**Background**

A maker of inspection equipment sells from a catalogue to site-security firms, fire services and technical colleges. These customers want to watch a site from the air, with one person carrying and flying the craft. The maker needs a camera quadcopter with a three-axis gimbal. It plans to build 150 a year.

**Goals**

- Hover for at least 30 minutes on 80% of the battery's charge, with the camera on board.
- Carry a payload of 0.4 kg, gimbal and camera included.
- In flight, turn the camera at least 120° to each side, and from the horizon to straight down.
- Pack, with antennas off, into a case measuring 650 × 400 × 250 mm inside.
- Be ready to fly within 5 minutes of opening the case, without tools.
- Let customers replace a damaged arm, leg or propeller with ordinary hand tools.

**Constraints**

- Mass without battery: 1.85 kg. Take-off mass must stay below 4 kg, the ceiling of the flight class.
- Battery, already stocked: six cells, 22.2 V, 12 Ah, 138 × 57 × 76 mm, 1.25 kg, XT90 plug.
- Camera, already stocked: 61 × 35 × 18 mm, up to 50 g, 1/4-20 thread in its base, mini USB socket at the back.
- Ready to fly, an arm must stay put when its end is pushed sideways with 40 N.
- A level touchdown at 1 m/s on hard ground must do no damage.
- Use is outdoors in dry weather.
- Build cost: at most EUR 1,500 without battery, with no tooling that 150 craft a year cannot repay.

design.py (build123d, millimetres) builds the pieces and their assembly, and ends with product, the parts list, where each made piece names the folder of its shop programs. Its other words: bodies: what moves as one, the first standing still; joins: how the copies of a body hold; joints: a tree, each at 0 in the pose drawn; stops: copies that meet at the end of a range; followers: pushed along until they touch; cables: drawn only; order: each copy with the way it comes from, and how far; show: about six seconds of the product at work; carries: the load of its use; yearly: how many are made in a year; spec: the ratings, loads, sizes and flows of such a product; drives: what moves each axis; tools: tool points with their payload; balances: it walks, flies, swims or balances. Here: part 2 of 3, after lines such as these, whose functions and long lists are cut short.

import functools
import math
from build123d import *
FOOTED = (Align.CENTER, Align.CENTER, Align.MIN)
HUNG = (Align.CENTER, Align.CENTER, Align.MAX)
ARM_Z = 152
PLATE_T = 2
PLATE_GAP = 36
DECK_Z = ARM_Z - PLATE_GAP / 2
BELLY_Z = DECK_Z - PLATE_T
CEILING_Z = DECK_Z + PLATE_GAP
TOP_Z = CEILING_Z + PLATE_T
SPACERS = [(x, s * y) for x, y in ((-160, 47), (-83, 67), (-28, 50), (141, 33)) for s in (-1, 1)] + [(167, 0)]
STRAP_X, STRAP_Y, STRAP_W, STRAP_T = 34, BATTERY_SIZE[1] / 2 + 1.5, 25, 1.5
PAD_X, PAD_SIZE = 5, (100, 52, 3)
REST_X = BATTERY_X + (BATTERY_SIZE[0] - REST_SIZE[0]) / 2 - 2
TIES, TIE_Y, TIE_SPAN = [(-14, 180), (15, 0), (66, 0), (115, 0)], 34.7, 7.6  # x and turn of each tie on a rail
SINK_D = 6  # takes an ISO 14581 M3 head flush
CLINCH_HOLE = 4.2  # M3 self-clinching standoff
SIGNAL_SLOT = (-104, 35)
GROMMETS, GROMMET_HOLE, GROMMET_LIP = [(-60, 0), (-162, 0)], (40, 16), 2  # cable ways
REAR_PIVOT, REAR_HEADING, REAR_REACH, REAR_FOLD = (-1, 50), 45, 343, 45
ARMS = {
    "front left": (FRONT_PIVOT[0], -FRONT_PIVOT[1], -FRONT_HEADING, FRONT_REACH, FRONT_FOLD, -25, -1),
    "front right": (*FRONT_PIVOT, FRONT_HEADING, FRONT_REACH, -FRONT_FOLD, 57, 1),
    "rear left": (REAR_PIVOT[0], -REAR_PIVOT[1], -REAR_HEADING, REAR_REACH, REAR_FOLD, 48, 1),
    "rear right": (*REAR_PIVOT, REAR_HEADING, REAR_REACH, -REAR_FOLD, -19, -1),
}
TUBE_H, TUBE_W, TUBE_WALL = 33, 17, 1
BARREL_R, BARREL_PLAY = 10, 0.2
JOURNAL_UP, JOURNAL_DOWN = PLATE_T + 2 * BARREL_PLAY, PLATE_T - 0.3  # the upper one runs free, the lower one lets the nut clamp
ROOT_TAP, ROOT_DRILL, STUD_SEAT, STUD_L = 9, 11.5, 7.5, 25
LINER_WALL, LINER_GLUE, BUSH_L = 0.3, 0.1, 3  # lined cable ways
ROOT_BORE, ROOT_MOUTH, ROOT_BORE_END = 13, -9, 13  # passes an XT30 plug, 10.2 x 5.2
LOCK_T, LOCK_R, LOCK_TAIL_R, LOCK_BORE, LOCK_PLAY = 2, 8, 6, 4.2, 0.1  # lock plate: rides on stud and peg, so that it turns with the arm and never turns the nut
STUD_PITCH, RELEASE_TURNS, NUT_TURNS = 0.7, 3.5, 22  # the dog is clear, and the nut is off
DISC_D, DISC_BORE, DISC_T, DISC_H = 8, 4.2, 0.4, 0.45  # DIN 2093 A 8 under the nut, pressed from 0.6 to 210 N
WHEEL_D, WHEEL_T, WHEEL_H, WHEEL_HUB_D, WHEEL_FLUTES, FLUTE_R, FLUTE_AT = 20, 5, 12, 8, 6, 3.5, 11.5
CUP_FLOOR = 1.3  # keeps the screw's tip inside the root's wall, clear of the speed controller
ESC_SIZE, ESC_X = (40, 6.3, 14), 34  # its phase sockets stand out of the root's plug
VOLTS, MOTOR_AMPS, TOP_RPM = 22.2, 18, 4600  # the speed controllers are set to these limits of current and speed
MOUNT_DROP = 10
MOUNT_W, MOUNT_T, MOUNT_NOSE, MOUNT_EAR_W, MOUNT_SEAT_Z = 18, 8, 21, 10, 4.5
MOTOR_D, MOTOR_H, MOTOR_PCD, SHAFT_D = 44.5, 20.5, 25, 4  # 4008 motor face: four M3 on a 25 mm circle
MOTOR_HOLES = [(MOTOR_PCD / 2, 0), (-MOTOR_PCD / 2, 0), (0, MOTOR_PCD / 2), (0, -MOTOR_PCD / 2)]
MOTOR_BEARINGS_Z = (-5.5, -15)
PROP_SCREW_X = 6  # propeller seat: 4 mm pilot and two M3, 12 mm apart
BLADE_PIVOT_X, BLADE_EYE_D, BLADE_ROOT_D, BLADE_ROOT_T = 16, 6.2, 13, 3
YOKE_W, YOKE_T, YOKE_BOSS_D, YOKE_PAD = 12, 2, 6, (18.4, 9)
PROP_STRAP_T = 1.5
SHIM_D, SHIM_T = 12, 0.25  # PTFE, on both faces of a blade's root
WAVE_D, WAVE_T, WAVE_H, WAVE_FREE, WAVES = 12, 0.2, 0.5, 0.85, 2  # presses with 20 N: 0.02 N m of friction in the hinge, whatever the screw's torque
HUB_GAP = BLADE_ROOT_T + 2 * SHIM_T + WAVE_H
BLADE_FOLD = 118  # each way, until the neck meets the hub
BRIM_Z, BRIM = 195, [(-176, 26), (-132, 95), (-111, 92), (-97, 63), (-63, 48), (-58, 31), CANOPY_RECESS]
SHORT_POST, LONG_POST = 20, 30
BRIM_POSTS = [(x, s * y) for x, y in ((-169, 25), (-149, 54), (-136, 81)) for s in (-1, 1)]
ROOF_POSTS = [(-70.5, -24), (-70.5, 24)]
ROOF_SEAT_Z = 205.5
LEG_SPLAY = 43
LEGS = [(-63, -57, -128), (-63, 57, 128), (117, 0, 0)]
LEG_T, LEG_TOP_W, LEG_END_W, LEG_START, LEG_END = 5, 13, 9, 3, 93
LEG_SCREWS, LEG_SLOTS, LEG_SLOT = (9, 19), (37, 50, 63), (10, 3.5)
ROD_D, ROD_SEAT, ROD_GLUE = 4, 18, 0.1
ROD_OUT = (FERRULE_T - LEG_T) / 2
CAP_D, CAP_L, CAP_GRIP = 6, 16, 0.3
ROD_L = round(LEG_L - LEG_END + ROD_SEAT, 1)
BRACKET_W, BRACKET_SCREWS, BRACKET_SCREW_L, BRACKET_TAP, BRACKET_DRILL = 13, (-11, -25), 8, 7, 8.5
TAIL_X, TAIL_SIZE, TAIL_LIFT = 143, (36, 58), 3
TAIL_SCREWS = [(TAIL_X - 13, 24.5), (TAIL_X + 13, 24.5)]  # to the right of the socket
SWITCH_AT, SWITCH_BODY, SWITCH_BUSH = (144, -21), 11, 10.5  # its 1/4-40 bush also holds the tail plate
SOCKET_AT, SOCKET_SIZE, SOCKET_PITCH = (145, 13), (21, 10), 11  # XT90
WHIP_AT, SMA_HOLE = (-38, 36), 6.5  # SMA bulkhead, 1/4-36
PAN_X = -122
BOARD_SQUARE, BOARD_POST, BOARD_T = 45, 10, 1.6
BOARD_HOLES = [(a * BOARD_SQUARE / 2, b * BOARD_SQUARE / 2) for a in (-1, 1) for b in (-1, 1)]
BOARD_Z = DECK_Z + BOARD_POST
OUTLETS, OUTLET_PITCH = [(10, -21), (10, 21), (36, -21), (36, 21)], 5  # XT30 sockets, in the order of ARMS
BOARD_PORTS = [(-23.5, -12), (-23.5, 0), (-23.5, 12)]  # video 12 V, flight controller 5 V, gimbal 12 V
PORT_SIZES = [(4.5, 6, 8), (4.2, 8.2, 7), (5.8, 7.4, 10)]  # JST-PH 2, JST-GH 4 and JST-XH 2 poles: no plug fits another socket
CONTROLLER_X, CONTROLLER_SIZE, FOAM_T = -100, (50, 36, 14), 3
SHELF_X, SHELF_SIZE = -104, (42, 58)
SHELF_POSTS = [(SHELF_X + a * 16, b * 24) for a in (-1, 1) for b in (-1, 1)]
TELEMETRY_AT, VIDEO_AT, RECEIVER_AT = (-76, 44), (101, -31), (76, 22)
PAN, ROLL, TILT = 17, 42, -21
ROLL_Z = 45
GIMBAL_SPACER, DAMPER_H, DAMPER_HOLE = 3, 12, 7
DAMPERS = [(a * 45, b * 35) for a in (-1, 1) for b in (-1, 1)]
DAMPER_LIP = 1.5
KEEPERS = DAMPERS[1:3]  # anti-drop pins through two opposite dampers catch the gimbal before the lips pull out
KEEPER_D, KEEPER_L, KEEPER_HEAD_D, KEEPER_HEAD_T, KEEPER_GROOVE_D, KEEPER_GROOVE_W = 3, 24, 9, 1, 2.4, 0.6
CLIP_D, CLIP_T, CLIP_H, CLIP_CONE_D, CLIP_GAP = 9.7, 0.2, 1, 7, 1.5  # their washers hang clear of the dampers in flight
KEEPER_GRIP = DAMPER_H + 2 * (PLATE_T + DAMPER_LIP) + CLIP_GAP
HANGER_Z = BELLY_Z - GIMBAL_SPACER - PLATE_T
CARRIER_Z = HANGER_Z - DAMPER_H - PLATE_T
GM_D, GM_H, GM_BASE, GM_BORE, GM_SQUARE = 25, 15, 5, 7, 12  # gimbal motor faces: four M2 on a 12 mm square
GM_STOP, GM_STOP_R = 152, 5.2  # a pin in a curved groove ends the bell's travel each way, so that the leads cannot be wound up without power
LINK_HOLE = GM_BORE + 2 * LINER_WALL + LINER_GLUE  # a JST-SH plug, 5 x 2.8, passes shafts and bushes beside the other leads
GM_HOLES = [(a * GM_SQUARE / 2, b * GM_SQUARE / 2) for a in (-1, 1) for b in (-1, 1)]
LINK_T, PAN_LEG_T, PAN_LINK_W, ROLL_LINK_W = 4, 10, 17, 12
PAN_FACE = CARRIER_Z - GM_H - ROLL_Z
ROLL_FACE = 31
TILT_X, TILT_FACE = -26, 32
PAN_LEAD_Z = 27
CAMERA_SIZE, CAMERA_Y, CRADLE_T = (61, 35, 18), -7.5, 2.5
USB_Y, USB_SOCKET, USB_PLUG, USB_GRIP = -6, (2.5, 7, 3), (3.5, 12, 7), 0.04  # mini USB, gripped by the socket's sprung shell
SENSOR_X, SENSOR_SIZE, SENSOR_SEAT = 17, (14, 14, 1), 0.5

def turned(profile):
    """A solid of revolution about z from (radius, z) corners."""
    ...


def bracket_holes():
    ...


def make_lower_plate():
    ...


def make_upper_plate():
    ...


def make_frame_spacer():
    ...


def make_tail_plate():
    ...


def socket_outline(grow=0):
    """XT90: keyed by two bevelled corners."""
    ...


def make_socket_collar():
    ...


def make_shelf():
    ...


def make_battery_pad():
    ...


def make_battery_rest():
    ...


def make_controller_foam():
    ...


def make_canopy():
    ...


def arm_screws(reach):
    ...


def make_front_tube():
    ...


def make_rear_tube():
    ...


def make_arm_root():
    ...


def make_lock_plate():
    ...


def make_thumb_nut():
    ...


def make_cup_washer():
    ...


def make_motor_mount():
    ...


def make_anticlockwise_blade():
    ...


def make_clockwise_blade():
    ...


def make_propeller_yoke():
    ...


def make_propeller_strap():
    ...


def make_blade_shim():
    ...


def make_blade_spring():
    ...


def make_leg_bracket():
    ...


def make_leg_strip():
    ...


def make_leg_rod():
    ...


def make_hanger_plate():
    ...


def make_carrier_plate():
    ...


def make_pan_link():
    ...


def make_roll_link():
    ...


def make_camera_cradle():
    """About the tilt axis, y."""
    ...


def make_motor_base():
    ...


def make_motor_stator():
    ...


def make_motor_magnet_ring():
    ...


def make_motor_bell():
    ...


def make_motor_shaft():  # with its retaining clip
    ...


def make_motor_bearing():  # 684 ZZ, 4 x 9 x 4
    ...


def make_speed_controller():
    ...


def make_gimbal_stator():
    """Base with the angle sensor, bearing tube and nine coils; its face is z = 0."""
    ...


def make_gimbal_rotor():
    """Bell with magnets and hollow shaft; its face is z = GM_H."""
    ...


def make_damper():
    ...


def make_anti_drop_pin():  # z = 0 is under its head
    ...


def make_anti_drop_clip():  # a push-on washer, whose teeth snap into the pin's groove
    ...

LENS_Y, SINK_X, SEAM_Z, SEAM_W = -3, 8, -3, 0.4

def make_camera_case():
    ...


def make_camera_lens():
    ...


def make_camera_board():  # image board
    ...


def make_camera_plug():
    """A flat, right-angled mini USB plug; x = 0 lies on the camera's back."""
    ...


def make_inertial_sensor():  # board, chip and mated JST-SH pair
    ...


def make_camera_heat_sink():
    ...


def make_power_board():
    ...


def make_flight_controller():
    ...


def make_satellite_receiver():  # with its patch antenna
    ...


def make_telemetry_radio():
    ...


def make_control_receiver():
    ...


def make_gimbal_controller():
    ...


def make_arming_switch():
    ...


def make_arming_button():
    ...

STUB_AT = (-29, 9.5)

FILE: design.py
def make_video_transmitter():
    with BuildPart() as unit:
        with BuildSketch():
            RectangleRounded(46, 28, 2)
        extrude(amount=-7)
        with Locations((0, 0, -7)):  # cooling fins
            with GridLocations(0, 4, 1, 6):
                Box(38, 1.5, 2, align=HUNG)
        with Locations((STUB_AT[0] + 2, STUB_AT[1], -1)):  # SMA elbow
            Box(12, 7, 7, align=HUNG)
        with Locations((*STUB_AT, -8)):
            Cylinder(3.175, 7, align=HUNG)
    return unit.part


def make_video_antenna():
    blank = turned([(3.175, 0), (4.3, 0), (4.3, -9), (3.5, -10), (3.5, -24), (3.1, -24.5), (3.5, -25), (3.5, -58), (0, -58), (0, -5), (3.175, -5)])
    with BuildPart() as rod:
        add(blank)
        fillet(rod.edges().filter_by(GeomType.CIRCLE).sort_by(Axis.Z)[0], 3)
    return rod.part


def make_whip_socket():
    with BuildPart() as socket:
        with BuildSketch():
            RegularPolygon(4, 6, major_radius=False)
        extrude(amount=-7)
        Cylinder(3.175, 11, align=FOOTED)
    return socket.part


def panel_nut():
    with BuildPart() as nut:
        with BuildSketch():
            RegularPolygon(4, 6, major_radius=False)
            Circle(3.175, mode=Mode.SUBTRACT)
        extrude(amount=3)
    return nut.part


def make_whip_coupling():
    return turned([(3.175, 0), (4.6, 0), (5, 0.4), (5, 8.6), (4.6, 9), (0, 9), (0, 4), (3.175, 4)])


def make_whip():
    blank = turned([(0, 0), (5.5, 0), (5.5, 13), (5, 13.5), (5.8, 14), (5.8, 31), (5.4, 31.5), (6.2, 32), (6.2, 70), (5.6, 105), (3.6, 130), (3.2, 178), (0, 178)])
    with BuildPart() as whip:
        add(blank)
        fillet(whip.edges().filter_by(GeomType.CIRCLE).sort_by(Axis.Z)[-1], 2.5)
        with Locations((0, -6, 20)):  # knuckle slot
            Box(3, 4, 8, mode=Mode.SUBTRACT)
    return whip.part


def make_power_socket():
    outside, mouth = socket_outline(), socket_outline(-1)
    with BuildPart() as socket:
        extrude(outside, 21)
        extrude(Pos(0, 0, 10) * mouth, 11, mode=Mode.SUBTRACT)
        with Locations((0, 0, -4)):
            with GridLocations(SOCKET_PITCH, 0, 2, 1):
                Cylinder(2.25, 23, align=FOOTED)
    return socket.part


def make_motor_plug():  # a mated XT30 pair lying on the board
    with BuildPart() as plug:
        with BuildSketch(Plane.XZ.offset(1)) as key:
            Rectangle(10, 5, align=(Align.CENTER, Align.MIN))
            chamfer(key.vertices().group_by(Axis.X)[0], 1.2)
        extrude(amount=-20)
        with Locations((0, 11, 5)):
            Box(12, 0.6, 1, mode=Mode.SUBTRACT)
    return plug.part


def board_plug(depth, width, height):  # a mated, keyed JST pair standing on the board
    with BuildPart() as plug:
        Box(depth, width, height, align=FOOTED)
        with Locations((depth / 2 + 0.3, 0, height)):
            Box(1, 3, 4, align=HUNG)
    return plug.part


# ---------------------------------------------------------------- bought: small parts
def make_battery_strap():
    side, low = STRAP_Y + STRAP_T / 2, BELLY_Z - STRAP_T
    with BuildPart() as strap:
        with BuildSketch(Plane.YZ) as loop:
            Polygon((-side, low), (side, low), (side, 200), (10, 201), (-24, 181), (-40, 179), (-40, TOP_Z + 0.5), (-side, TOP_Z + 0.5), align=None)
            fillet(loop.vertices().group_by(Axis.Y)[0], 2)
            fillet([v for v in loop.vertices() if v.Y > ARM_Z], 2.5)
            offset(amount=-STRAP_T, mode=Mode.SUBTRACT)
        extrude(amount=STRAP_W / 2, both=True)
        slope = strap.faces().filter_by(GeomType.PLANE).sort_by_distance((0, -7, 195))[0]
        extrude(slope, STRAP_T)  # the loose end, laid back on its hooks
        with BuildSketch(Plane.XZ.offset(-STRAP_Y)):  # buckle
            with Locations((0, 190)):
                RectangleRounded(STRAP_W + 6, 11, 3)
                RectangleRounded(STRAP_W + 1, 5, 1, mode=Mode.SUBTRACT)
        extrude(amount=-3)
    return strap.part


def make_cable_tie():
    """Through a rail of the upper plate, round its inner edge and the leads under it; z = 0 is the rail's top."""
    with BuildPart() as tie:
        with BuildSketch(Plane.YZ):
            with Locations((0, -3)):
                RectangleRounded(TIE_SPAN + 2, 8, 1.1)
                RectangleRounded(TIE_SPAN, 6, 0.1, mode=Mode.SUBTRACT)
        extrude(amount=1.25, both=True)
        with Locations((0, -2.3, 0.5)):
            Box(4.5, 4.5, 3.5, align=FOOTED)
    return tie.part


def make_grommet():
    length, width = GROMMET_HOLE
    with BuildPart() as grommet:
        for z, grow, thickness in ((-1, 2 * GROMMET_LIP, 1), (0, 0, PLATE_T), (PLATE_T, 2 * GROMMET_LIP, 1)):
            with BuildSketch(Plane.XY.offset(z)):
                SlotOverall(length + grow, width + grow, rotation=90)
                SlotOverall(length - 2, width - 2, rotation=90, mode=Mode.SUBTRACT)
            extrude(amount=thickness)
    return grommet.part


def make_foot_cap():
    with BuildPart() as cap:
        Cylinder(CAP_D / 2, CAP_L - CAP_D / 2, align=HUNG)
        Sphere(CAP_D / 2)
        Cylinder((ROD_D - CAP_GRIP) / 2, CAP_L, align=HUNG, mode=Mode.SUBTRACT)  # stretched over the rod
    return cap.part


def sleeve(outside, bore, length):
    with BuildPart() as part:
        Cylinder(outside / 2, length, align=FOOTED)
        chamfer(part.edges().filter_by(GeomType.CIRCLE), 0.2)
        if bore:
            Cylinder(bore / 2, length, align=FOOTED, mode=Mode.SUBTRACT)
    return part.part


def lining(hole, length):
    return sleeve(hole - LINER_GLUE, hole - LINER_GLUE - 2 * LINER_WALL, length)


def cap_screw(d, length):
    head, key = {2: (3.8, 1.5), 2.5: (4.5, 2), 3: (5.5, 2.5)}[d]
    with BuildPart() as screw:
        Cylinder(head / 2, d, align=FOOTED)
        chamfer(screw.edges().sort_by(Axis.Z)[-1], d / 10)
        Cylinder(d / 2, length, align=HUNG)
        with BuildSketch(Plane.XY.offset(d)):
            RegularPolygon(key / 2, 6, major_radius=False)
        extrude(amount=-0.55 * d, mode=Mode.SUBTRACT)
    return screw.part


def button_screw(length):
    with BuildPart() as screw:
        with BuildSketch(Plane.XZ):
            with BuildLine():
                Polyline((1.3, 1.65), (0, 1.65), (0, -length), (1.5, -length), (1.5, 0), (2.85, 0), (2.85, 0.25))
                RadiusArc((2.85, 0.25), (1.3, 1.65), -3)
            make_face()
        revolve(axis=Axis.Z)
        with BuildSketch(Plane.XY.offset(1.65)):
            RegularPolygon(1, 6, major_radius=False)
        extrude(amount=-1.1, mode=Mode.SUBTRACT)
    return screw.part


def make_bracket_screw():  # ISO 14581 M3 x 8
    blank = turned([(0, 0), (0, -BRACKET_SCREW_L), (1.5, -BRACKET_SCREW_L), (1.5, 1.5 - SINK_D / 2), (2.75, 2.75 - SINK_D / 2), (2.75, 0)])
    with BuildPart() as screw:
        add(blank)
        with BuildSketch():
            RegularPolygon(1.4, 6)
        extrude(amount=-0.8, mode=Mode.SUBTRACT)
    return screw.part


def make_clamp_washer():
    return turned([(DISC_BORE / 2, 0), (DISC_D / 2, DISC_H - DISC_T), (DISC_D / 2, DISC_H), (DISC_BORE / 2, DISC_T)])


def make_pivot_stud():
    with BuildPart() as stud:
        Cylinder(2, STUD_L, align=HUNG)
        with BuildSketch():
            RegularPolygon(1, 6, major_radius=False)
        extrude(amount=-2.5, mode=Mode.SUBTRACT)
    return stud.part


def make_camera_screw():
    with BuildPart() as screw:
        Cylinder(5.5, 2.5, align=FOOTED)
        Cylinder(3.175, 7, align=HUNG)
        with Locations((0, 0, 2.5)):
            Box(12, 1.5, 2.4, mode=Mode.SUBTRACT)
    return screw.part


def make_spare_plug():
    with BuildPart() as plug:
        Box(3.2, 5.5, 14, align=HUNG)
        chamfer(plug.edges().filter_by(Axis.Z).group_by(Axis.X)[0], 0.6)
        with Locations((0, 1.27, -14), (0, -1.27, -14)):
            Box(1.2, 1.2, 8, mode=Mode.SUBTRACT)
    return plug.part


def make_lock_nut():
    with BuildPart() as nut:
        with BuildSketch():
            RegularPolygon(2.75, 6, major_radius=False)
        extrude(amount=2.4)
        Cylinder(2.5, 4, align=FOOTED)
        Cylinder(1.5, 4, align=FOOTED, mode=Mode.SUBTRACT)
    return nut.part


# ---------------------------------------------------------------- places
FLIP = Rot(180, 0, 0)
ARM_AT = [Pos(x, y, ARM_Z) * Rot(0, 0, heading) for x, y, heading, *_ in ARMS.values()]
REACHES = [arm[3] for arm in ARMS.values()]
HANDS = [arm[6] for arm in ARMS.values()]
MOTOR_AT = [at * Pos(reach, 0, -MOUNT_DROP) for at, reach in zip(ARM_AT, REACHES)]
ROTOR_AT = [Pos(at.position) * Rot(0, 0, arm[5]) for at, arm in zip(MOTOR_AT, ARMS.values())]
BLADE_Z = -MOTOR_H - YOKE_T - SHIM_T - BLADE_ROOT_T / 2
PROP_STRAP_Z = -MOTOR_H - YOKE_T - HUB_GAP - PROP_STRAP_T
EYE_AT = [at * Pos(s * BLADE_PIVOT_X, 0, 0) for at in ROTOR_AT for s in (1, -1)]
BLADE_AT = {hand: [at * Pos(0, 0, BLADE_Z) * Rot(0, 0, a) for at, h in zip(ROTOR_AT, HANDS) if h == hand for a in (0, 180)] for hand in (1, -1)}
CUP_AT = [at * Pos(s, side * TUBE_W / 2, 0) * Rot(-90 * side, 0, 0) for at, reach in zip(ARM_AT, REACHES) for side in (1, -1) for s in arm_screws(reach)]
LOCK_AT = [at * Pos(0, 0, BELLY_Z - ARM_Z) for at in ARM_AT]
BRACKET_AT = [Pos(x, y, BELLY_Z) * Rot(0, 0, heading) for x, y, heading in LEGS]
LEG_AT = [at * Rot(0, 90 - LEG_SPLAY, 0) for at in BRACKET_AT]
ROD_AT = [at * Pos(LEG_END - ROD_SEAT, 0, ROD_OUT) * Rot(0, 90, 0) for at in LEG_AT]
BOARD_AT = Pos(PAN_X, 0, BOARD_Z)
KEEPER_AT = [Pos(PAN_X + x, y, HANGER_Z + PLATE_T + DAMPER_LIP) for x, y in KEEPERS]
PAN_AT = Pos(PAN_X, 0, ROLL_Z) * Rot(0, 0, PAN)
ROLL_AT = PAN_AT * Rot(ROLL, 0, 0)
TILT_AT = ROLL_AT * Pos(TILT_X, 0, 0) * Rot(0, TILT, 0)
CAMERA_AT = TILT_AT * Pos(0, CAMERA_Y, 0)
USB_AT = CAMERA_AT * Pos(CAMERA_SIZE[0] / 2, USB_Y, 0)
SENSOR_AT = CAMERA_AT * Pos(SENSOR_X, 0, SENSOR_SEAT - CAMERA_SIZE[2] / 2 - CRADLE_T)
ROLL_MOTOR, TILT_MOTOR = Pos(ROLL_FACE, 0, 0) * Rot(0, -90, 0) * Rot(0, 0, 90), Pos(0, TILT_FACE, 0) * Rot(90, 0, 0)
STATOR_AT = [Pos(PAN_X, 0, CARRIER_Z) * Rot(0, 0, 90) * FLIP, PAN_AT * ROLL_MOTOR, ROLL_AT * Pos(TILT_X, 0, 0) * TILT_MOTOR]
BELL_AT = [PAN_AT * Pos(0, 0, CARRIER_Z - ROLL_Z) * Rot(0, 0, 90) * FLIP, ROLL_AT * ROLL_MOTOR, TILT_AT * TILT_MOTOR]  # midway between their stops with the camera level and straight ahead
ROLL_LINK_AT = ROLL_AT * Plane((ROLL_FACE - GM_H, 0, 0), x_dir=(0, 1, 0), z_dir=(1, 0, 0)).location
BUSH_AT = [at for k in (0, 1) for at in (BELL_AT[k] * Pos(0, 0, GM_H + LINK_T - BUSH_L), STATOR_AT[k + 1] * Pos(0, 0, -LINK_T))]
POSTS = BRIM_POSTS + SHELF_POSTS + ROOF_POSTS
SPARE_POWER_AT = [Pos(-76, -14, 40) * Rot(0, 40, 0), Pos(-130, -57, 116) * Rot(0, 0, 25) * Rot(0, 70, 0)]
SPARE_SIGNAL_AT = [Pos(-53, -10, 70), Pos(-58, -50, 84) * Rot(0, 58, 0)]
TAIL_Z = TOP_Z + TAIL_LIFT
SHELF_Z = TOP_Z + SHORT_POST

if __name__ == "__main__":
    spacer, root, mount, cup, thumb_nut = make_frame_spacer(), make_arm_root(), make_motor_mount(), make_cup_washer(), make_thumb_nut()
    front_tube, rear_tube, yoke, prop_strap = make_front_tube(), make_rear_tube(), make_propeller_yoke(), make_propeller_strap()
    base, stator, ring, bell, shaft, bearing = make_motor_base(), make_motor_stator(), make_motor_magnet_ring(), make_motor_bell(), make_motor_shaft(), make_motor_bearing()
    bracket, strip, rod, cap = make_leg_bracket(), make_leg_strip(), make_leg_rod(), make_foot_cap()
    gimbal_stator, gimbal_rotor, damper, sink = make_gimbal_stator(), make_gimbal_rotor(), make_damper(), make_camera_heat_sink()
    esc, motor_plug, tie, stud, lock_nut, thin_nut = make_speed_controller(), make_motor_plug(), make_cable_tie(), make_pivot_stud(), make_lock_nut(), panel_nut()
    spare_plug, grommet, lock_plate, bracket_screw = make_spare_plug(), make_grommet(), make_lock_plate(), make_bracket_screw()
    blade_shim, blade_spring, keeper, clip = make_blade_shim(), make_blade_spring(), make_anti_drop_pin(), make_anti_drop_clip()
    button = {length: button_screw(length) for length in (6, 8, 10, 12)}
    m3x5, m3x8, m25x6, m2x6, m2x8 = cap_screw(3, 5), cap_screw(3, 8), cap_screw(2.5, 6), cap_screw(2, 6), cap_screw(2, 8)
    short_post, long_post, board_post, plain_spacer = sleeve(6, 3, SHORT_POST), sleeve(6, 3, LONG_POST), sleeve(CLINCH_HOLE, 3, PLATE_T + BOARD_POST), sleeve(6, 3.2, GIMBAL_SPACER)
    pivot_washer, clamp_washer, tail_spacer = sleeve(9, 3.2, 0.8), make_clamp_washer(), sleeve(6, 3, TAIL_LIFT)
    liner, bush = lining(ROOT_BORE, ROOT_BORE_END - ROOT_MOUTH), lining(LINK_HOLE, BUSH_L)
    assembly = Compound(children=[
        Pos(0, 0, BELLY_Z) * make_lower_plate(),  # Lower plate-1
        Pos(0, 0, CEILING_Z) * make_upper_plate(),  # Upper plate-1
        *[Pos(x, y, BELLY_Z) * grommet for x, y in GROMMETS],  # Grommet
        *[Pos(x, y, DECK_Z) * spacer for x, y in SPACERS],  # Frame spacer
        *[Pos(x, y, BELLY_Z) * FLIP * button[8] for x, y in SPACERS],  # Frame screw
        *[Pos(x, y, TOP_Z) * button[8] for x, y in SPACERS],  # Frame screw
        *[at * root for at in ARM_AT],  # Arm root
        *[at * Pos(0, 0, STUD_SEAT - JOURNAL_DOWN - STUD_L - PLATE_GAP / 2) * FLIP * stud for at in ARM_AT],  # Pivot stud
        *[at * lock_plate for at in LOCK_AT],  # Lock plate
        *[at * Pos(0, 0, -LOCK_T - DISC_H) * clamp_washer for at in LOCK_AT],  # Clamp washer
        *[at * Pos(0, 0, -LOCK_T - DISC_H - WHEEL_H) * thumb_nut for at in LOCK_AT],  # Thumb nut
        *[at * Pos(0, 0, TOP_Z - ARM_Z + BARREL_PLAY) * pivot_washer for at in ARM_AT],  # Pivot washer
        *[at * Pos(0, 0, TOP_Z - ARM_Z + BARREL_PLAY + 0.8) * button[8] for at in ARM_AT],  # Pivot screw
        *[at * Pos(ROOT_MOUTH, 0, 0) * Rot(0, 90, 0) * liner for at in ARM_AT],  # Root liner
        *[at * front_tube for at in ARM_AT[:2]],  # Front tube
        *[at * rear_tube for at in ARM_AT[2:]],  # Rear tube
        *[at * cup for at in CUP_AT],  # Cup washer
        *[at * Pos(0, 0, CUP_FLOOR) * m25x6 for at in CUP_AT],  # Arm screw
        *[at * Pos(ESC_X, 0, 0) * esc for at in ARM_AT],  # Speed controller
        *[at * mount for at in MOTOR_AT],  # Motor mount
        *[at * Pos(x, y, MOUNT_SEAT_Z) * m3x8 for at in MOTOR_AT for x, y in MOTOR_HOLES],  # Motor screw
        *[at * base for at in MOTOR_AT],  # Motor base
        *[at * stator for at in MOTOR_AT],  # Motor stator
        *[at * Pos(0, 0, z) * bearing for at in MOTOR_AT for z in MOTOR_BEARINGS_Z],  # Motor bearing
        *[at * ring for at in ROTOR_AT],  # Motor magnet ring
        *[at * bell for at in ROTOR_AT],  # Motor bell
        *[at * shaft for at in ROTOR_AT],  # Motor shaft
        *[at * Pos(0, 0, -MOTOR_H) * yoke for at in ROTOR_AT],  # Propeller yoke
        *[at * make_anticlockwise_blade() for at in BLADE_AT[1]],  # Anticlockwise blade
        *[at * make_clockwise_blade() for at in BLADE_AT[-1]],  # Clockwise blade
        *[at * Pos(0, 0, BLADE_Z + z) * blade_shim for z in (BLADE_ROOT_T / 2, -BLADE_ROOT_T / 2 - SHIM_T) for at in EYE_AT],  # Blade shim
        *[at * Pos(0, 0, PROP_STRAP_Z + PROP_STRAP_T) * blade_spring for at in EYE_AT],  # Blade spring
        *[at * Pos(0, 0, PROP_STRAP_Z) * prop_strap for at in ROTOR_AT],  # Propeller strap
        *[at * Pos(0, 0, PROP_STRAP_Z) * FLIP * button[6] for at in EYE_AT],  # Blade screw
        *[at * Pos(s * PROP_SCREW_X, 0, PROP_STRAP_Z) * FLIP * button[12] for at in ROTOR_AT for s in (1, -1)],  # Propeller screw
        Pos(0, 0, 0) * make_canopy(),  # Canopy-1
        *[Pos(x, y, TOP_Z) * short_post for x, y in BRIM_POSTS + SHELF_POSTS],  # Short post
        *[Pos(x, y, TOP_Z) * long_post for x, y in ROOF_POSTS],  # Long post
        *[Pos(x, y, CEILING_Z) * FLIP * button[8] for x, y in POSTS],  # Post screw
        *[Pos(x, y, BRIM_Z - 0.5) * m3x8 for x, y in BRIM_POSTS],  # Canopy screw
        *[Pos(x, y, ROOF_SEAT_Z) * m3x8 for x, y in ROOF_POSTS],  # Canopy screw
        *[at * bracket for at in BRACKET_AT],  # Leg bracket
        *[Pos(x, y, DECK_Z) * bracket_screw for x, y in bracket_holes()],  # Bracket screw
        *[at * Pos(0, 0, -LEG_T / 2) * strip for at in LEG_AT],  # Leg strip
        *[at * Pos(s, 0, LEG_T / 2) * button[10] for at in LEG_AT for s in LEG_SCREWS],  # Leg screw
        *[at * rod for at in ROD_AT],  # Leg rod
        *[at * Pos(0, 0, ROD_L) * cap for at in ROD_AT[:2]],  # Front foot
        ROD_AT[2] * Pos(0, 0, ROD_L) * cap,  # Tail foot-1
        Pos(TAIL_X, 0, TAIL_Z) * make_tail_plate(),  # Tail plate-1
        Pos(*SOCKET_AT, TOP_Z) * make_socket_collar(),  # Socket collar-1
        Pos(*SOCKET_AT, TOP_Z + 6) * make_power_socket(),  # Power socket-1
        *[Pos(x, y, TOP_Z) * tail_spacer for x, y in TAIL_SCREWS],  # Tail spacer
        *[Pos(x, y, CEILING_Z) * FLIP * button[12] for x, y in TAIL_SCREWS],  # Tail screw
        *[Pos(x, y, TAIL_Z + PLATE_T) * lock_nut for x, y in TAIL_SCREWS],  # Tail nut
        Pos(*WHIP_AT, CEILING_Z) * make_whip_socket(),  # Whip socket-1
        Pos(*WHIP_AT, TOP_Z) * thin_nut,  # Whip nut-1
        Pos(*WHIP_AT, TOP_Z + 5) * make_whip_coupling(),  # Whip coupling-1
        Pos(*WHIP_AT, TOP_Z + 14) * make_whip(),  # Whip-1
        Pos(STRAP_X, 0, 0) * make_battery_strap(),  # Battery strap-1
        Pos(PAD_X, 0, DECK_Z) * make_battery_pad(),  # Battery pad-1
        Pos(REST_X, 0, DECK_Z) * make_battery_rest(),  # Battery rest-1
        *[Pos(x, side * TIE_Y, TOP_Z) * Rot(0, 0, turn + 90 - 90 * side) * tie for x, turn in TIES for side in (1, -1)],  # Cable tie
        BOARD_AT * make_power_board(),  # Power board-1
        *[Pos(PAN_X + x, y, BELLY_Z) * board_post for x, y in BOARD_HOLES],  # Board post
        *[BOARD_AT * Pos(x, y, BOARD_T) * m3x5 for x, y in BOARD_HOLES],  # Board screw
        *[BOARD_AT * Pos(x, y, BOARD_T) * Rot(0, 0, 0 if y > 0 else 180) * motor_plug for x, y in OUTLETS],  # Motor plug
        BOARD_AT * Pos(*BOARD_PORTS[0], BOARD_T) * board_plug(*PORT_SIZES[0]),  # Video plug-1
        BOARD_AT * Pos(*BOARD_PORTS[1], BOARD_T) * board_plug(*PORT_SIZES[1]),  # Signal plug-1
        BOARD_AT * Pos(*BOARD_PORTS[2], BOARD_T) * board_plug(*PORT_SIZES[2]),  # Gimbal plug-1
        Pos(CONTROLLER_X, 0, TOP_Z) * make_controller_foam(),  # Controller foam-1
        Pos(CONTROLLER_X, 0, TOP_Z + FOAM_T) * make_flight_controller(),  # Flight controller-1
        Pos(SHELF_X, 0, SHELF_Z) * make_shelf(),  # Shelf-1
        *[Pos(x, y, SHELF_Z + PLATE_T) * button[8] for x, y in SHELF_POSTS],  # Shelf screw
        Pos(SHELF_X, 0, SHELF_Z + PLATE_T) * make_satellite_receiver(),  # Satellite receiver-1
        Pos(*TELEMETRY_AT, CEILING_Z) * FLIP * make_telemetry_radio(),  # Telemetry radio-1
        Pos(*RECEIVER_AT, BELLY_Z) * FLIP * make_control_receiver(),  # Control receiver-1
        Pos(*SWITCH_AT, CEILING_Z) * make_arming_switch(),  # Arming switch-1
        Pos(*SWITCH_AT, CEILING_Z + SWITCH_BUSH) * make_arming_button(),  # Arming button-1
        *[Pos(*SWITCH_AT, z) * thin_nut for z in (TOP_Z, TAIL_Z + PLATE_T)],  # Panel nut
        Pos(*VIDEO_AT, BELLY_Z) * make_video_transmitter(),  # Video transmitter-1
        Pos(*VIDEO_AT, BELLY_Z - 10) * Pos(*STUB_AT) * make_video_antenna(),  # Video antenna-1
        Pos(PAN_X, 0, HANGER_Z) * make_hanger_plate(),  # Hanger plate-1
        *[Pos(PAN_X + x, y, HANGER_Z + PLATE_T) * plain_spacer for x, y in BOARD_HOLES],  # Hanger spacer
        *[Pos(PAN_X + x, y, HANGER_Z) * FLIP * button[12] for x, y in BOARD_HOLES],  # Hanger screw
        *[Pos(PAN_X + x, y, CARRIER_Z + PLATE_T) * damper for x, y in DAMPERS],  # Damper
        *[at * keeper for at in KEEPER_AT],  # Anti-drop pin
        *[at * Pos(0, 0, -KEEPER_GRIP) * clip for at in KEEPER_AT],  # Anti-drop clip
        Pos(PAN_X, 0, CARRIER_Z) * make_carrier_plate(),  # Carrier plate-1
        Pos(PAN_X - 22, 0, CARRIER_Z + PLATE_T) * make_gimbal_controller(),  # Gimbal controller-1
        *[at * gimbal_stator for at in STATOR_AT],  # Gimbal stator
        *[at * gimbal_rotor for at in BELL_AT],  # Gimbal rotor
        *[STATOR_AT[0] * Pos(x, y, -PLATE_T) * FLIP * m2x6 for x, y in GM_HOLES],  # Carrier screw
        *[at * Pos(x, y, -LINK_T) * FLIP * m2x8 for at in STATOR_AT[1:] for x, y in GM_HOLES],  # Stator screw
        *[at * Pos(x, y, GM_H + LINK_T) * m2x6 for at in BELL_AT for x, y in GM_HOLES],  # Rotor screw
        PAN_AT * Pos(0, 0, PAN_FACE) * make_pan_link(),  # Pan link-1
        ROLL_LINK_AT * make_roll_link(),  # Roll link-1
        *[at * bush for at in BUSH_AT],  # Link bush
        PAN_AT * Pos(ROLL_FACE + LINK_T - PAN_LEG_T, 0, PAN_LEAD_Z) * Rot(0, 90, 0) * lining(LINK_HOLE, PAN_LEG_T),  # Link liner-1
        TILT_AT * make_camera_cradle(),  # Camera cradle-1
        CAMERA_AT * make_camera_case(),  # Camera case-1
        CAMERA_AT * make_camera_board(),  # Camera board-1
        CAMERA_AT * Pos(-CAMERA_SIZE[0] / 2, LENS_Y, 0) * Rot(0, -90, 0) * make_camera_lens(),  # Camera lens-1
        *[CAMERA_AT * Pos(SINK_X, 0, CAMERA_SIZE[2] / 2) * Rot(0, 0, a) * sink for a in (0, 180)],  # Camera heat sink
        CAMERA_AT * Pos(0, 0, -CAMERA_SIZE[2] / 2 - CRADLE_T) * FLIP * make_camera_screw(),  # Camera screw-1
        USB_AT * make_camera_plug(),  # Camera plug-1
        SENSOR_AT * make_inertial_sensor(),  # Inertial sensor-1
        *[at * spare_plug for at in SPARE_POWER_AT],  # Spare power plug
        *[at * spare_plug for at in SPARE_SIGNAL_AT],  # Spare signal plug
    ])


# ---------------------------------------------------------------- product
UP, DOWN = [0, 0, 1], [0, 0, -1]


def spot(place, x=0, y=0, z=0):
    return [round(v, 3) for v in (place * Pos(x, y, z)).position]


def way(place, x, y, z):
    return [round(v, 6) for v in (place * Pos(x, y, z)).position - place.position]


def copies(name, count, group=0):
    """The names of one group of count copies."""
    return [f"{name}-{group * count + k + 1}" for k in range(count)]


def put(names, direction=None, travel=30, **more):
    return {"put": [names] if isinstance(names, str) else names, **({"from": direction, "travel": travel} if direction else {}), **more}


def made(name, material, finish, **more):
    return {name: {"folder": name.lower().replace(" ", "_"), "material": material, "finish": finish, **more}}


def bought(name, sold_as, material, finish, grams, **more):
    return {name: {"bought": sold_as, "material": material, "finish": finish, "grams": grams, **more}}


def tapped(d, pitch, holes, start, end, male=False):
    return [{"male": male, "d": d, "pitch": pitch, "from": [x, y, start], "to": [x, y, end]} for x, y in holes]


def post(name, length, finish="black anodised"):
    return bought(name, f"aluminium round spacer M3 x {length}, threaded, outside 6", "aluminium", finish, 0.06 * length, threads=tapped(3, 0.5, [(0, 0)], 0, length))


LAMINATE, HARD_ALLOY = "phenolic laminate", "aluminium 7075-T6"
TUBE_STOCK, ROD_STOCK = "aluminium 6063-T6", "spring steel"
ALLOY, CARBON, BLACK, PLASTIC, BRIGHT = "aluminium 6061-T6", "#232326 plastic", "black anodised", "black plastic", "plain aluminium"
MOTOR = "brushless outrunner motor 4008, 330 KV, 18N24P, 25.2 V 18 A, shaft 4"
GIMBAL_MOTOR = f"brushless gimbal motor 25 x 15, 12 V 0.6 A, 7 mm hollow shaft, two ball bearings, magnetic encoder, end stops at {GM_STOP} degrees each way"
BLADE = "carbon folding propeller blade 17 x 6, sold in balanced pairs"
SWITCH = "arming push button with lamp 5 V, 1/4-40 bush"
CAMERA = "action camera 61 x 35 x 18, 1080p, 5 V 2 W, video out"
WHIP = "whip antenna 5 dBi, SMA plug"
SMA = "SMA bulkhead socket, right-angle"
SMA_THREAD, SWITCH_THREAD, TRIPOD_THREAD = (6.35, 0.706, [(0, 0)]), (6.35, 0.635, [(0, 0)]), (6.35, 1.27, [(0, 0)])
SCREWS = {
    "ISO7380 M3x6": ["Blade screw"],
    "ISO7380 M3x8": ["Frame screw", "Pivot screw", "Post screw", "Shelf screw"],
    "ISO7380 M3x10": ["Leg screw"],
    "ISO7380 M3x12": ["Tail screw", "Hanger screw", "Propeller screw"],
    "ISO4762 M3x5": ["Board screw"], "ISO4762 M3x8": ["Motor screw", "Canopy screw"], "ISO4762 M2.5x6": ["Arm screw"],
    "ISO4762 M2x6": ["Carrier screw", "Rotor screw"], "ISO4762 M2x8": ["Stator screw"], "ISO4026 M4x25": ["Pivot stud"],
}

PIECES = {
    **made("Lower plate", HARD_ALLOY, BLACK), **made("Upper plate", LAMINATE, CARBON), **made("Tail plate", LAMINATE, CARBON), **made("Shelf", LAMINATE, CARBON),

    **made("Hanger plate", LAMINATE, CARBON), **made("Carrier plate", LAMINATE, CARBON), **made("Leg strip", HARD_ALLOY, BLACK), **made("Propeller strap", HARD_ALLOY, BLACK),
    **made("Frame spacer", HARD_ALLOY, BRIGHT), **made("Thumb nut", ALLOY, BRIGHT), **made("Propeller yoke", HARD_ALLOY, BRIGHT), **made("Cup washer", ALLOY, "orange anodised"),
    **made("Arm root", ALLOY, BLACK), **made("Motor mount", ALLOY, BLACK), **made("Leg bracket", ALLOY, BLACK), **made("Pan link", ALLOY, BLACK), **made("Roll link", ALLOY, BLACK),
    **made("Front tube", TUBE_STOCK, BLACK), **made("Rear tube", TUBE_STOCK, BLACK), **made("Leg rod", ROD_STOCK, "black paint"),
    **made("Lock plate", HARD_ALLOY, BLACK),
    **made("Canopy", "PA12", "#1c1c1f paint"), **made("Socket collar", "PA12", PLASTIC), **made("Camera cradle", "PA12", PLASTIC),
    **made("Battery pad", "foam", "black rubber"), **made("Battery rest", "foam", "black rubber"), **made("Controller foam", "foam", "grey rubber"), **made("Power board", "FR4", "black plastic"),
    **{name: {"bought": size, "finish": "blackened steel"} for size, names in SCREWS.items() for name in names},
    "Tail nut": {"bought": "ISO10511 M3", "finish": "blackened steel"},
    "Board post": {"bought": "STANDOFF M3x12"},  # the hardened grade, which clinches in 7075
    **bought("Bracket screw", "countersunk screw ISO 14581 M3 x 8, class 10.9", "steel", "blackened steel", 0.45, threads=tapped(3, 0.5, [(0, 0)], -1.5, -BRACKET_SCREW_L, True)),
    **bought("Clockwise blade", f"{BLADE}, clockwise", "carbon fibre", CARBON, 13), **bought("Anticlockwise blade", f"{BLADE}, anticlockwise", "carbon fibre", CARBON, 13),
    **bought("Blade shim", "ptfe washer 6.2 x 12 x 0.25", "PTFE", "white plastic", 0.045),
    **bought("Blade spring", f"wave spring washer {BLADE_EYE_D} x {WAVE_D} x {WAVE_T}, {WAVES} waves, free height {WAVE_FREE}, 20 N", "spring steel", "bright steel", 0.13, flexible=True),
    **bought("Grommet", "oval rubber grommet for a 40 x 16 hole in 2 mm sheet", "rubber", "black rubber", 1.2),
    **bought("Pivot washer", "large or penny washer ISO7093 M3, 9 x 0.8, zinc steel", "steel", "blackened steel", 0.35),
    **bought("Clamp washer", "disc spring DIN 2093 A, 8 x 4.2 x 0.4, 210 N", "spring steel", "zinc steel", 0.11, flexible=True),
    **post("Short post", SHORT_POST), **post("Long post", LONG_POST), **post("Tail spacer", TAIL_LIFT),
    **bought("Root liner", "nylon cable sleeve 12.9 x 12.3, cut to length", "PA6", PLASTIC, 0.3),
    **bought("Link liner", "nylon cable bush 7.6 x 7 x 10", "PA6", PLASTIC, 0.08), **bought("Link bush", "nylon cable bush 7.6 x 7 x 3", "PA6", PLASTIC, 0.023),
    **bought("Camera screw", "camera screw 1/4-20 x 7", "steel", "blackened steel", 3, threads=tapped(*TRIPOD_THREAD, 0, -7, True)),
    **bought("Spare power plug", "JST-RCY plug on its lead", "PA6", "#d8261c plastic", 0.5), **bought("Spare signal plug", "servo plug on its lead", "PA6", PLASTIC, 0.5),
    **bought("Hanger spacer", "aluminium round spacer M3 x 3, plain, outside 6", "aluminium", BLACK, 0.16),
    **bought("Motor base", MOTOR, "aluminium 7075", BRIGHT, 12, threads=tapped(3, 0.5, MOTOR_HOLES, 0, -4)),
    **bought("Motor stator", MOTOR, "copper on silicon steel", "copper", 45),
    **bought("Motor bearing", MOTOR, "steel", "steel", 1.1),
    **bought("Motor magnet ring", MOTOR, "steel", "black paint", 16),
    **bought("Motor bell", MOTOR, "aluminium 7075", BRIGHT, 7, threads=tapped(3, 0.5, [(PROP_SCREW_X, 0), (-PROP_SCREW_X, 0)], -MOTOR_H, 4.5 - MOTOR_H)),
    **bought("Motor shaft", MOTOR, "steel", "steel", 2.6),
    **bought("Speed controller", f"sleeved brushless speed controller 25.2 V 35 A, bullet sockets, current limit set to {MOTOR_AMPS} A, governed to {TOP_RPM} rpm", "FR4", PLASTIC, 9),
    **bought("Gimbal stator", GIMBAL_MOTOR, "aluminium", BLACK, 14, threads=tapped(2, 0.4, GM_HOLES, 0, 4.5)),
    **bought("Gimbal rotor", GIMBAL_MOTOR, "aluminium", BLACK, 10, threads=tapped(2, 0.4, GM_HOLES, GM_H, GM_H - 3.8)),
    **bought("Damper", "gimbal damper ball 15 x 12, for 7 mm holes", "silicone", "black rubber", 2),
    **bought("Anti-drop pin", f"gimbal anti-drop pin {KEEPER_D} x {KEEPER_L}, head {KEEPER_HEAD_D}, nylon", "PA6", PLASTIC, 0.26),
    **bought("Anti-drop clip", f"push-on washer for a {KEEPER_D} mm pin, {CLIP_D} x {CLIP_T}", "stainless spring steel 301", "blackened steel", 0.1, flexible=True),
    **bought("Camera case", CAMERA, "ABS", PLASTIC, 24, threads=tapped(*TRIPOD_THREAD, -CAMERA_SIZE[2] / 2, 5.3 - CAMERA_SIZE[2] / 2)),
    **bought("Camera lens", CAMERA, "glass", PLASTIC, 8), **bought("Camera board", CAMERA, "FR4", "green plastic", 7), **bought("Camera heat sink", CAMERA, "aluminium", BRIGHT, 0.3),
    **bought("Flight controller", "flight controller 5 V 2 W with gyroscopes, accelerometers and barometer", "ABS", PLASTIC, 24),
    **bought("Satellite receiver", "GNSS receiver with compass 5 V 0.3 W", "ABS", "grey plastic", 17),
    **bought("Telemetry radio", "telemetry radio 5 V 0.5 W", "ABS", PLASTIC, 8),
    **bought("Control receiver", "diversity control receiver 5 V 0.5 W", "ABS", PLASTIC, 12),
    **bought("Gimbal controller", "three-axis gimbal controller 12 V with serial command input and 5 V camera outlet", "ABS", PLASTIC, 10),
    **bought("Inertial sensor", "gimbal inertial sensor board 5 V, gyroscopes and accelerometers, JST-SH socket", "FR4", PLASTIC, 0.8),
    **bought("Camera plug", "flat right-angle mini USB plug on its lead, 5 V and video", "PA6", "#8c2a1c plastic", 0.8),
    **bought("Arming switch", SWITCH, "brass", "black paint", 3, threads=tapped(*SWITCH_THREAD, 0, SWITCH_BUSH, True)), **bought("Arming button", SWITCH, "PC", "#b9b2ae plastic", 0.1),
    **bought("Panel nut", "panel nut 1/4-40", "steel", "blackened steel", 0.55, threads=tapped(*SWITCH_THREAD, 0, 3)),
    **bought("Video transmitter", "video transmitter 5.8 GHz 12 V 3 W, SMA", "aluminium", BRIGHT, 22, threads=tapped(*SMA_THREAD[:2], [STUB_AT], -10, -15, True)),
    **bought("Video antenna", "rod antenna 5.8 GHz, SMA plug", "ABS", PLASTIC, 6, threads=tapped(*SMA_THREAD, 0, -5)),
    **bought("Whip socket", SMA, "brass", "brass", 4, threads=tapped(*SMA_THREAD, 0, 11, True)), **bought("Whip nut", "SMA panel nut 1/4-36", "brass", "brass", 0.6, threads=tapped(*SMA_THREAD, 0, 3)),
    **bought("Whip coupling", WHIP, "brass", "nickel", 4, threads=tapped(*SMA_THREAD, 0, 4)), **bought("Whip", WHIP, "ABS", PLASTIC, 17),
    **bought("Power socket", "XT90 battery connector 90 A", "PA6", "#f2c318 plastic", 8),
    **bought("Motor plug", "XT30PW board socket with plug 30 A", "PA6", "#f2c318 plastic", 2.2),
    **bought("Signal plug", "JST-GH board socket with plug, 4 poles", "PA6", "white plastic", 0.3),
    **bought("Video plug", "JST-PH board socket with plug, 2 poles, 2 A", "PA6", "white plastic", 0.3), **bought("Gimbal plug", "JST-XH board socket with plug, 2 poles, 3 A", "PA6", "white plastic", 0.5),
    **bought("Battery strap", "hook-and-loop battery strap 25 x 350 with buckle", "fabric", "black fabric", 8),
    **bought("Cable tie", "cable tie 2.5 mm, nylon, cut short", "PA6", PLASTIC, 0.25, flexible=True),
    **bought("Front foot", "rubber end cap 4 x 16, black", "rubber", "black rubber", 0.3), **bought("Tail foot", "rubber end cap 4 x 16, red", "rubber", "#b01c1c rubber", 0.3),
}


def blades(k):
    return copies("Anticlockwise blade" if HANDS[k] > 0 else "Clockwise blade", 2, HANDS[:k].count(HANDS[k]))


def tube(k):
    return f"{'Front' if k < 2 else 'Rear'} tube-{k % 2 + 1}"


def one_each(k, *names):
    return [f"{name}-{k + 1}" for name in names]


def motor_fixed(k):
    return one_each(k, "Motor base", "Motor stator") + copies("Motor bearing", 2, k)


def motor_turning(k):
    return one_each(k, "Motor bell", "Motor magnet ring", "Motor shaft")


def parked():
    """Before the arms fold, each pair of blades is swung together and turned back along its arm, the front ones a little outward to clear the legs."""
    pose = {}
    for name, (_, _, heading, _, fold, blade_heading, _) in ARMS.items():
        outward = math.copysign(15, fold) if name.startswith("front") else 0
        pose |= {f"{name} blade 1": 90, f"{name} blade 2": -90, f"{name} rotor": (heading + 90 + outward - blade_heading) % 360}
    return pose


CAMERA_PARTS = ["Camera case-1", "Camera lens-1", "Camera board-1", *copies("Camera heat sink", 2)]
FEET = ["Front foot-1", "Front foot-2", "Tail foot-1"]
BODIES = {"frame": ["Lower plate-1"]}
JOINTS, STOPS, FOLLOWERS, DRIVES, ARM_STEPS, PROPELLER_STEPS = [], [], [], [], [], []
for k, (name, (*_, fold, _, _)) in enumerate(ARMS.items()):
    n, at = k + 1, ARM_AT[k]
    BODIES[f"{name} arm"] = [*one_each(k, "Arm root", "Root liner", "Pivot stud", "Pivot washer", "Pivot screw", "Speed controller", "Motor mount"),
                             tube(k), *motor_fixed(k), *copies("Motor screw", 4, k), *copies("Cup washer", 8, k), *copies("Arm screw", 8, k)]
    BODIES[f"{name} lock"], BODIES[f"{name} nut"] = one_each(k, "Lock plate", "Clamp washer"), one_each(k, "Thumb nut")
    upper_shims, lower_shims = copies("Blade shim", 2, k), copies("Blade shim", 2, k + 4)
    BODIES[f"{name} propeller"] = [*motor_turning(k), *one_each(k, "Propeller yoke", "Propeller strap"), *upper_shims, *lower_shims,
                                   *copies("Blade spring", 2, k), *copies("Blade screw", 2, k), *copies("Propeller screw", 2, k)]
    first = parked() | {f"{name} nut": -360 * RELEASE_TURNS}
    if name.startswith("front"):
        behind = name.replace("front", "rear")
        first |= {f"{behind} nut": -360 * RELEASE_TURNS, f"{behind} fold": math.copysign(REAR_FOLD, fold)}
    JOINTS += [
        {"name": f"{name} fold", "type": "hinge", "on": "frame", "moves": f"{name} arm", "at": spot(at), "axis": UP, "range": sorted((0, fold)), "after": first, "holds_by": [f"Lock plate-{n}", "Lower plate-1"]},
        {"name": f"{name} nut", "type": "screw", "on": f"{name} arm", "moves": f"{name} nut", "at": spot(LOCK_AT[k], z=-WHEEL_H / 2), "axis": UP, "pitch": STUD_PITCH,
         "range": [-360 * NUT_TURNS, 0], "comes_out": True, "holds_by": [f"Thumb nut-{n}", f"Clamp washer-{n}"]},
        {"name": f"{name} lock", "type": "slide", "on": f"{name} arm", "moves": f"{name} lock", "at": spot(LOCK_AT[k]), "axis": UP, "range": [-STUD_PITCH * NUT_TURNS, 0], "comes_out": True},
        {"name": f"{name} rotor", "type": "hinge", "on": f"{name} arm", "moves": f"{name} propeller", "at": spot(MOTOR_AT[k]), "axis": UP}]
    for i, copy in enumerate(blades(k)):
        BODIES[f"{name} blade {i + 1}"] = [copy]
        JOINTS.append({"name": f"{name} blade {i + 1}", "type": "hinge", "on": f"{name} propeller", "moves": f"{name} blade {i + 1}", "at": spot(ROTOR_AT[k], (1 - 2 * i) * BLADE_PIVOT_X, 0, BLADE_Z), "axis": UP,
                       "range": [-BLADE_FOLD, BLADE_FOLD], "holds_by": [lower_shims[i], copy]})
    STOPS += [{"joint": f"{name} fold", "at": angle, "between": [f"Arm root-{n}", "Lower plate-1"]} for angle in (0, fold)]
    FOLLOWERS.append({"joint": f"{name} lock", "between": [f"Clamp washer-{n}", f"Thumb nut-{n}"], "toward": -1})
    DRIVES.append({"joint": f"{name} rotor", "by": [f"Motor base-{n}", f"Motor bell-{n}"], "rated": 0.3, "peak": 0.5, "speed": 6 * TOP_RPM})  # hovering 8 N at 2900 rpm and 0.2 N m; 20 N at top speed
    ARM_STEPS += [  # the speed controller's plugs go through the root ahead of it; the phases are plugged in before the tube slides home; each arm is clamped before it is let go
        {"group": f"root {n}", "steps": [put(f"Arm root-{n}"), put(f"Pivot stud-{n}", DOWN), put(f"Root liner-{n}", way(at, -1, 0, 0), 40), put(f"Speed controller-{n}", way(at, 1, 0, 0), 45)]},
        {"group": f"pod {n}", "steps": [put(f"Motor mount-{n}"), put(motor_fixed(k) + motor_turning(k), DOWN), put(copies("Motor screw", 4, k), UP)]},
        {"group": f"arm {n}", "steps": [
            put(tube(k)), put(f"@pod {n}", way(at, 1, 0, 0), 50), put(f"@root {n}", way(at, -1, 0, 0), 50),
            *[put(copies(part, 4, 2 * k + i), way(at, 0, side, 0)) for i, side in enumerate((1, -1)) for part in ("Cup washer", "Arm screw")]]},
        put(f"@arm {n}", UP, 50), *[put(copy, DOWN, 25) for copy in one_each(k, "Lock plate", "Clamp washer", "Thumb nut")]]
    PROPELLER_STEPS += [
        {"group": f"propeller {n}", "steps": [put(f"Propeller yoke-{n}"), *[put(layer, DOWN) for layer in (
            upper_shims, blades(k), lower_shims, copies("Blade spring", 2, k), f"Propeller strap-{n}", copies("Blade screw", 2, k))]]},
        put(f"@propeller {n}", DOWN), put(copies("Propeller screw", 2, k), DOWN)]

BODIES["pan link"] = ["Pan link-1", "Link liner-1", *copies("Link bush", 2), "Gimbal rotor-1", "Gimbal stator-2", *copies("Rotor screw", 4), *copies("Stator screw", 4)]
BODIES["roll link"] = ["Roll link-1", *copies("Link bush", 2, 1), "Gimbal rotor-2", "Gimbal stator-3", *copies("Rotor screw", 4, 1), *copies("Stator screw", 4, 1)]
BODIES["camera"] = ["Camera cradle-1", "Gimbal rotor-3", *copies("Rotor screw", 4, 2), *CAMERA_PARTS, "Camera screw-1", "Camera plug-1", "Inertial sensor-1"]
# Looking straight down the lens is 2.5 mm off the floor, and level the camera is 30 mm off it: the flight controller holds the gimbal level below 2 m and on landing
JOINTS += [  # the controller's travel about level and straight ahead: pan 150 and roll 85 each way, tilt 90 up and 120 down, which is straight down with the nose 30 up
    {"name": "pan", "type": "hinge", "on": "frame", "moves": "pan link", "at": spot(STATOR_AT[0]), "axis": UP, "range": [-150 - PAN, 150 - PAN]},
    {"name": "roll", "type": "hinge", "on": "pan link", "moves": "roll link", "at": spot(STATOR_AT[1]), "axis": way(PAN_AT, 1, 0, 0), "range": [-85 - ROLL, 85 - ROLL]},
    {"name": "tilt", "type": "hinge", "on": "roll link", "moves": "camera", "at": spot(STATOR_AT[2]), "axis": way(ROLL_AT, 0, 1, 0), "range": [-120 - TILT, 90 - TILT]}]
DRIVES += [{"joint": joint, "by": one_each(k, "Gimbal stator", "Gimbal rotor"), "rated": 0.03, "peak": 0.06, "speed": speed} for k, (joint, speed) in enumerate((("pan", 90), ("roll", 180), ("tilt", 90)))]

# Every screw in a metal thread is set with medium thread locker; only those at the pivots and rotors are listed as joins
LOCKED = [("Pivot stud", 1, "Arm root"), ("Pivot screw", 1, "Arm root"), ("Motor screw", 4, "Motor base"), ("Propeller screw", 2, "Motor bell"), ("Blade screw", 2, "Propeller yoke")]
JOINS = [
    *[[name, f"{seat}-{k + 1}", "glue"] for k in range(4) for screw, count, seat in LOCKED for name in copies(screw, count, k)],
    *[[name, "Lower plate-1", "snap"] for name in copies("Grommet", 2)],
    *[[f"Root liner-{k + 1}", f"Arm root-{k + 1}", "glue"] for k in range(4)],
    *[[f"Link bush-{k + 1}", f"{'Pan' if k < 2 else 'Roll'} link-1", "glue"] for k in range(4)], ["Link liner-1", "Pan link-1", "glue"],
    *[[f"Speed controller-{k + 1}", f"Arm root-{k + 1}", "glue"] for k in range(4)],  # peelable thermal silicone: the root is its heat sink
    *[[name, "Lower plate-1", "press"] for name in copies("Board post", 4)],
    *[[name, "Hanger plate-1", "glue"] for name in copies("Hanger spacer", 4)],
    ["Camera plug-1", "Camera case-1", "press"],
    *[[f"Leg rod-{k + 1}", f"Leg strip-{k + 1}", "glue"] for k in range(3)],
    *[[foot, f"Leg rod-{k + 1}", "press"] for k, foot in enumerate(FEET)],
    *[[name, plate, "snap"] for name in copies("Damper", 4) for plate in ("Hanger plate-1", "Carrier plate-1")],
    *[[*one_each(k, "Anti-drop clip", "Anti-drop pin"), "snap"] for k in range(len(KEEPERS))],
    *[[name, "Upper plate-1", "tie"] for name in copies("Cable tie", 2 * len(TIES))],
    ["Power socket-1", "Socket collar-1", "glue"],
    *[[f"{name} plug-1", "Power board-1", "solder"] for name in ("Video", "Signal", "Gimbal")],
    *[[f"{unit}-1", f"{seat}-1", "glue"] for unit, seat in (
        ("Controller foam", "Upper plate"), ("Flight controller", "Controller foam"), ("Satellite receiver", "Shelf"), ("Telemetry radio", "Upper plate"), ("Battery pad", "Lower plate"),
        ("Control receiver", "Lower plate"), ("Battery rest", "Lower plate"), ("Video transmitter", "Lower plate"), ("Gimbal controller", "Carrier plate"), ("Inertial sensor", "Camera cradle"))],
]

ORDER = [
    put("Lower plate-1"), put(copies("Board post", 4), DOWN), put(copies("Grommet", 2), UP),
    *[step for k, at in enumerate(LEG_AT) for step in (
        {"group": f"leg {k + 1}", "steps": [put(f"Leg bracket-{k + 1}"), put(f"Leg strip-{k + 1}", way(at, 0, 0, 1)), put(copies("Leg screw", 2, k), way(at, 0, 0, 1)),
                                            put(f"Leg rod-{k + 1}", way(at, 1, 0, 0)), put(FEET[k], way(at, 1, 0, 0))]},
        put(f"@leg {k + 1}", DOWN), put(copies("Bracket screw", 2, k), UP))],
    put(copies("Frame spacer", 9), UP), put(copies("Frame screw", 9), DOWN, 12),
    {"group": "power", "steps": [put("Power board-1"), put(copies("Motor plug", 4) + ["Video plug-1", "Signal plug-1", "Gimbal plug-1"], UP)]},
    {"group": "inlet", "steps": [put("Socket collar-1"), put("Power socket-1", UP)]},  # soldered to the power board's leads on the bench
    put("@power", UP), put(copies("Board screw", 4), UP), put(["Battery pad-1", "Battery rest-1"], UP),
    *ARM_STEPS,
    {"group": "upper deck", "steps": [
        put("Upper plate-1"), put(copies("Short post", 10) + copies("Long post", 2), UP), put(copies("Post screw", 12), DOWN),
        put("Controller foam-1", UP), put("Flight controller-1", UP), put("Shelf-1", UP), put(copies("Shelf screw", 4), UP), put("Satellite receiver-1", UP),
        put(["Telemetry radio-1", "Whip socket-1"], DOWN), put("Whip nut-1", UP),
        put(["Arming switch-1", "Arming button-1"], DOWN), put("Panel nut-1", UP), put(copies("Tail spacer", 2), UP), put(copies("Tail screw", 2), DOWN)]},
    put("@upper deck", UP, 50), put(copies("Frame screw", 9, 1), UP),
    put(copies("Pivot washer", 4), UP), put(copies("Pivot screw", 4), UP),
    put("@inlet", path=[[0, 0, 1], [-45, 0, 0], [0, 0, 30]]), put("Tail plate-1", UP, 40), put([*copies("Tail nut", 2), "Panel nut-2"], UP),
    put(copies("Cable tie", 2 * len(TIES)), in_place="tied"), put("Battery strap-1", in_place="threaded"),
    put(["Control receiver-1", "Video transmitter-1"], DOWN), put("Video antenna-1", DOWN),
    {"group": "roll link", "steps": [put("Roll link-1"), put("Link bush-3", way(PAN_AT, 1, 0, 0), 10), put("Link bush-4", way(ROLL_AT, 0, 1, 0), 10)]},
    {"group": "camera", "steps": [put(CAMERA_PARTS), put("Camera plug-1", way(TILT_AT, 1, 0, 0), 10)]},
    {"group": "hanger", "steps": [put("Hanger plate-1"), put(copies("Hanger spacer", 4), UP)]},
    {"group": "gimbal", "steps": [
        put("Pan link-1"), put(["Link liner-1", "Link bush-2"], way(PAN_AT, 1, 0, 0), 15), put("Link bush-1", UP, 10),
        put(one_each(0, "Gimbal stator", "Gimbal rotor"), UP), put(copies("Rotor screw", 4), DOWN),
        put(one_each(1, "Gimbal stator", "Gimbal rotor"), way(PAN_AT, -1, 0, 0)), put(copies("Stator screw", 4), way(PAN_AT, 1, 0, 0)),
        put("@roll link", way(PAN_AT, -1, 0, 0)), put(copies("Rotor screw", 4, 1), way(PAN_AT, -1, 0, 0)),
        put(one_each(2, "Gimbal stator", "Gimbal rotor"), way(ROLL_AT, 0, -1, 0)), put(copies("Stator screw", 4, 1), way(ROLL_AT, 0, 1, 0), 12),
        put("Camera cradle-1", way(ROLL_AT, 0, -1, 0)), put(copies("Rotor screw", 4, 2), way(ROLL_AT, 0, -1, 0), 55),
        put("@camera", way(TILT_AT, 0, 0, 1)), put(["Camera screw-1", "Inertial sensor-1"], way(TILT_AT, 0, 0, -1), 12),
        put("Carrier plate-1", UP), put(copies("Carrier screw", 4), UP), put("Gimbal controller-1", UP), put(copies("Damper", 4), UP), put("@hanger", UP),  # both lips of each damper are pulled through on the bench
        put(copies("Anti-drop pin", len(KEEPERS)), UP), put(copies("Anti-drop clip", len(KEEPERS)), DOWN, 8)]},
    put("@gimbal", DOWN), put(copies("Hanger screw", 4), DOWN), put(copies("Spare power plug", 2) + copies("Spare signal plug", 2), DOWN, 20),
    put("Canopy-1", path=[[0, 0, 2], [-5, 0, 0], [0, 0, 60]]), put(copies("Canopy screw", 8), UP), put(["Whip coupling-1", "Whip-1"], UP),
    *PROPELLER_STEPS,
]


def on(body, place, *points):
    return [(body, Vector(spot(place, *p))) for p in points]


def fixed(*points):
    return on("frame", Location(), *points)


JACKETS = {"black": "black rubber", "grey": "grey rubber", "dark red": "#5a1512 plastic", "red": "#c8201a plastic", "white": "white plastic", "yellow": "#b8961c plastic"}


def cable(d, colour, corners, widest=25):
    """A lead along straight runs between corners, which it rounds as widely as the runs allow."""
    points = [p for _, p in corners]
    runs = [b - a for a, b in zip(points, points[1:])]
    turns = [0, *[math.tan(math.radians(a.get_angle(b)) / 2) + 0.01 for a, b in zip(runs, runs[1:])], 0]
    stations = [(corners[0][0], points[0], runs[0])]
    for i in range(1, len(runs)):
        ease = turns[i] * min(0.96 * runs[i - 1].length / (turns[i - 1] + turns[i]), 0.96 * runs[i].length / (turns[i] + turns[i + 1]), widest)
        stations += [(corners[i][0], points[i] - runs[i - 1].normalized() * ease, runs[i - 1]), (corners[i][0], points[i] + runs[i].normalized() * ease, runs[i])]
    stations.append((corners[-1][0], points[-1], runs[-1]))
    return {"d": d, "finish": JACKETS[colour], "through": [[body, [round(v, 2) for v in p], [round(v, 3) for v in run.normalized()]] for body, p, run in stations]}


def arm_cables(k):
    """Supply and throttle leads, one above the other, in a loop that pays out as the arm folds; and three phases from the speed controller to the motor."""
    body, at, reach = f"{list(ARMS)[k]} arm", ARM_AT[k], REACHES[k]
    x, y = PAN_X + OUTLETS[k][0], OUTLETS[k][1]
    side, z = math.copysign(1, y), BOARD_Z + BOARD_T + 2.5
    inlet, outlet = (ESC_X + s * ESC_SIZE[0] / 2 for s in (-1, 1))
    front = k < 2

    def loop(high):
        return fixed(*[(a, side * b, ARM_Z + high) for a, b in (FRONT_LOOP if front else REAR_LOOP)]) + on(body, at, (-2 * BARREL_R, 0, high), (inlet, 0, high))

    leads = []
    for pole, colour in ((side, "dark red"), (-side, "black")):
        outer = (pole > 0) == front
        pin = x + OUTLET_PITCH / 2 * pole
        leads.append(cable(2, colour, fixed((pin, side * 40, z), (pin, side * (50.5 if outer else 47.5), z)) + loop(0.5 if outer else -3.5), 7))
    x = SIGNAL_SLOT[0] - (8 if front else 2)
    leads.append(cable(1.2, "grey", fixed((x, side * PORT_Y, PORT_Z), (x, side * SIGNAL_SLOT[1], PORT_Z), (x, side * SIGNAL_SLOT[1], 157)) + loop(3.5), 7))
    for phase in (-1, 0, 1):  # folded back once, so that they are plugged in with the tube drawn off the root
        y = 1.7 * phase
        leads.append(cable(1.6, "black", on(body, at, (outlet, y, 4 * phase), (outlet + 6, y, 4 * phase), (outlet + 24, y, 9), (outlet + 55, y, 9), (outlet + 55, y, -1.5),
                                            (outlet + 28, y, -1.5), (outlet + 28, y, -12.2), (reach - 18, y, -12.2))))
    return leads
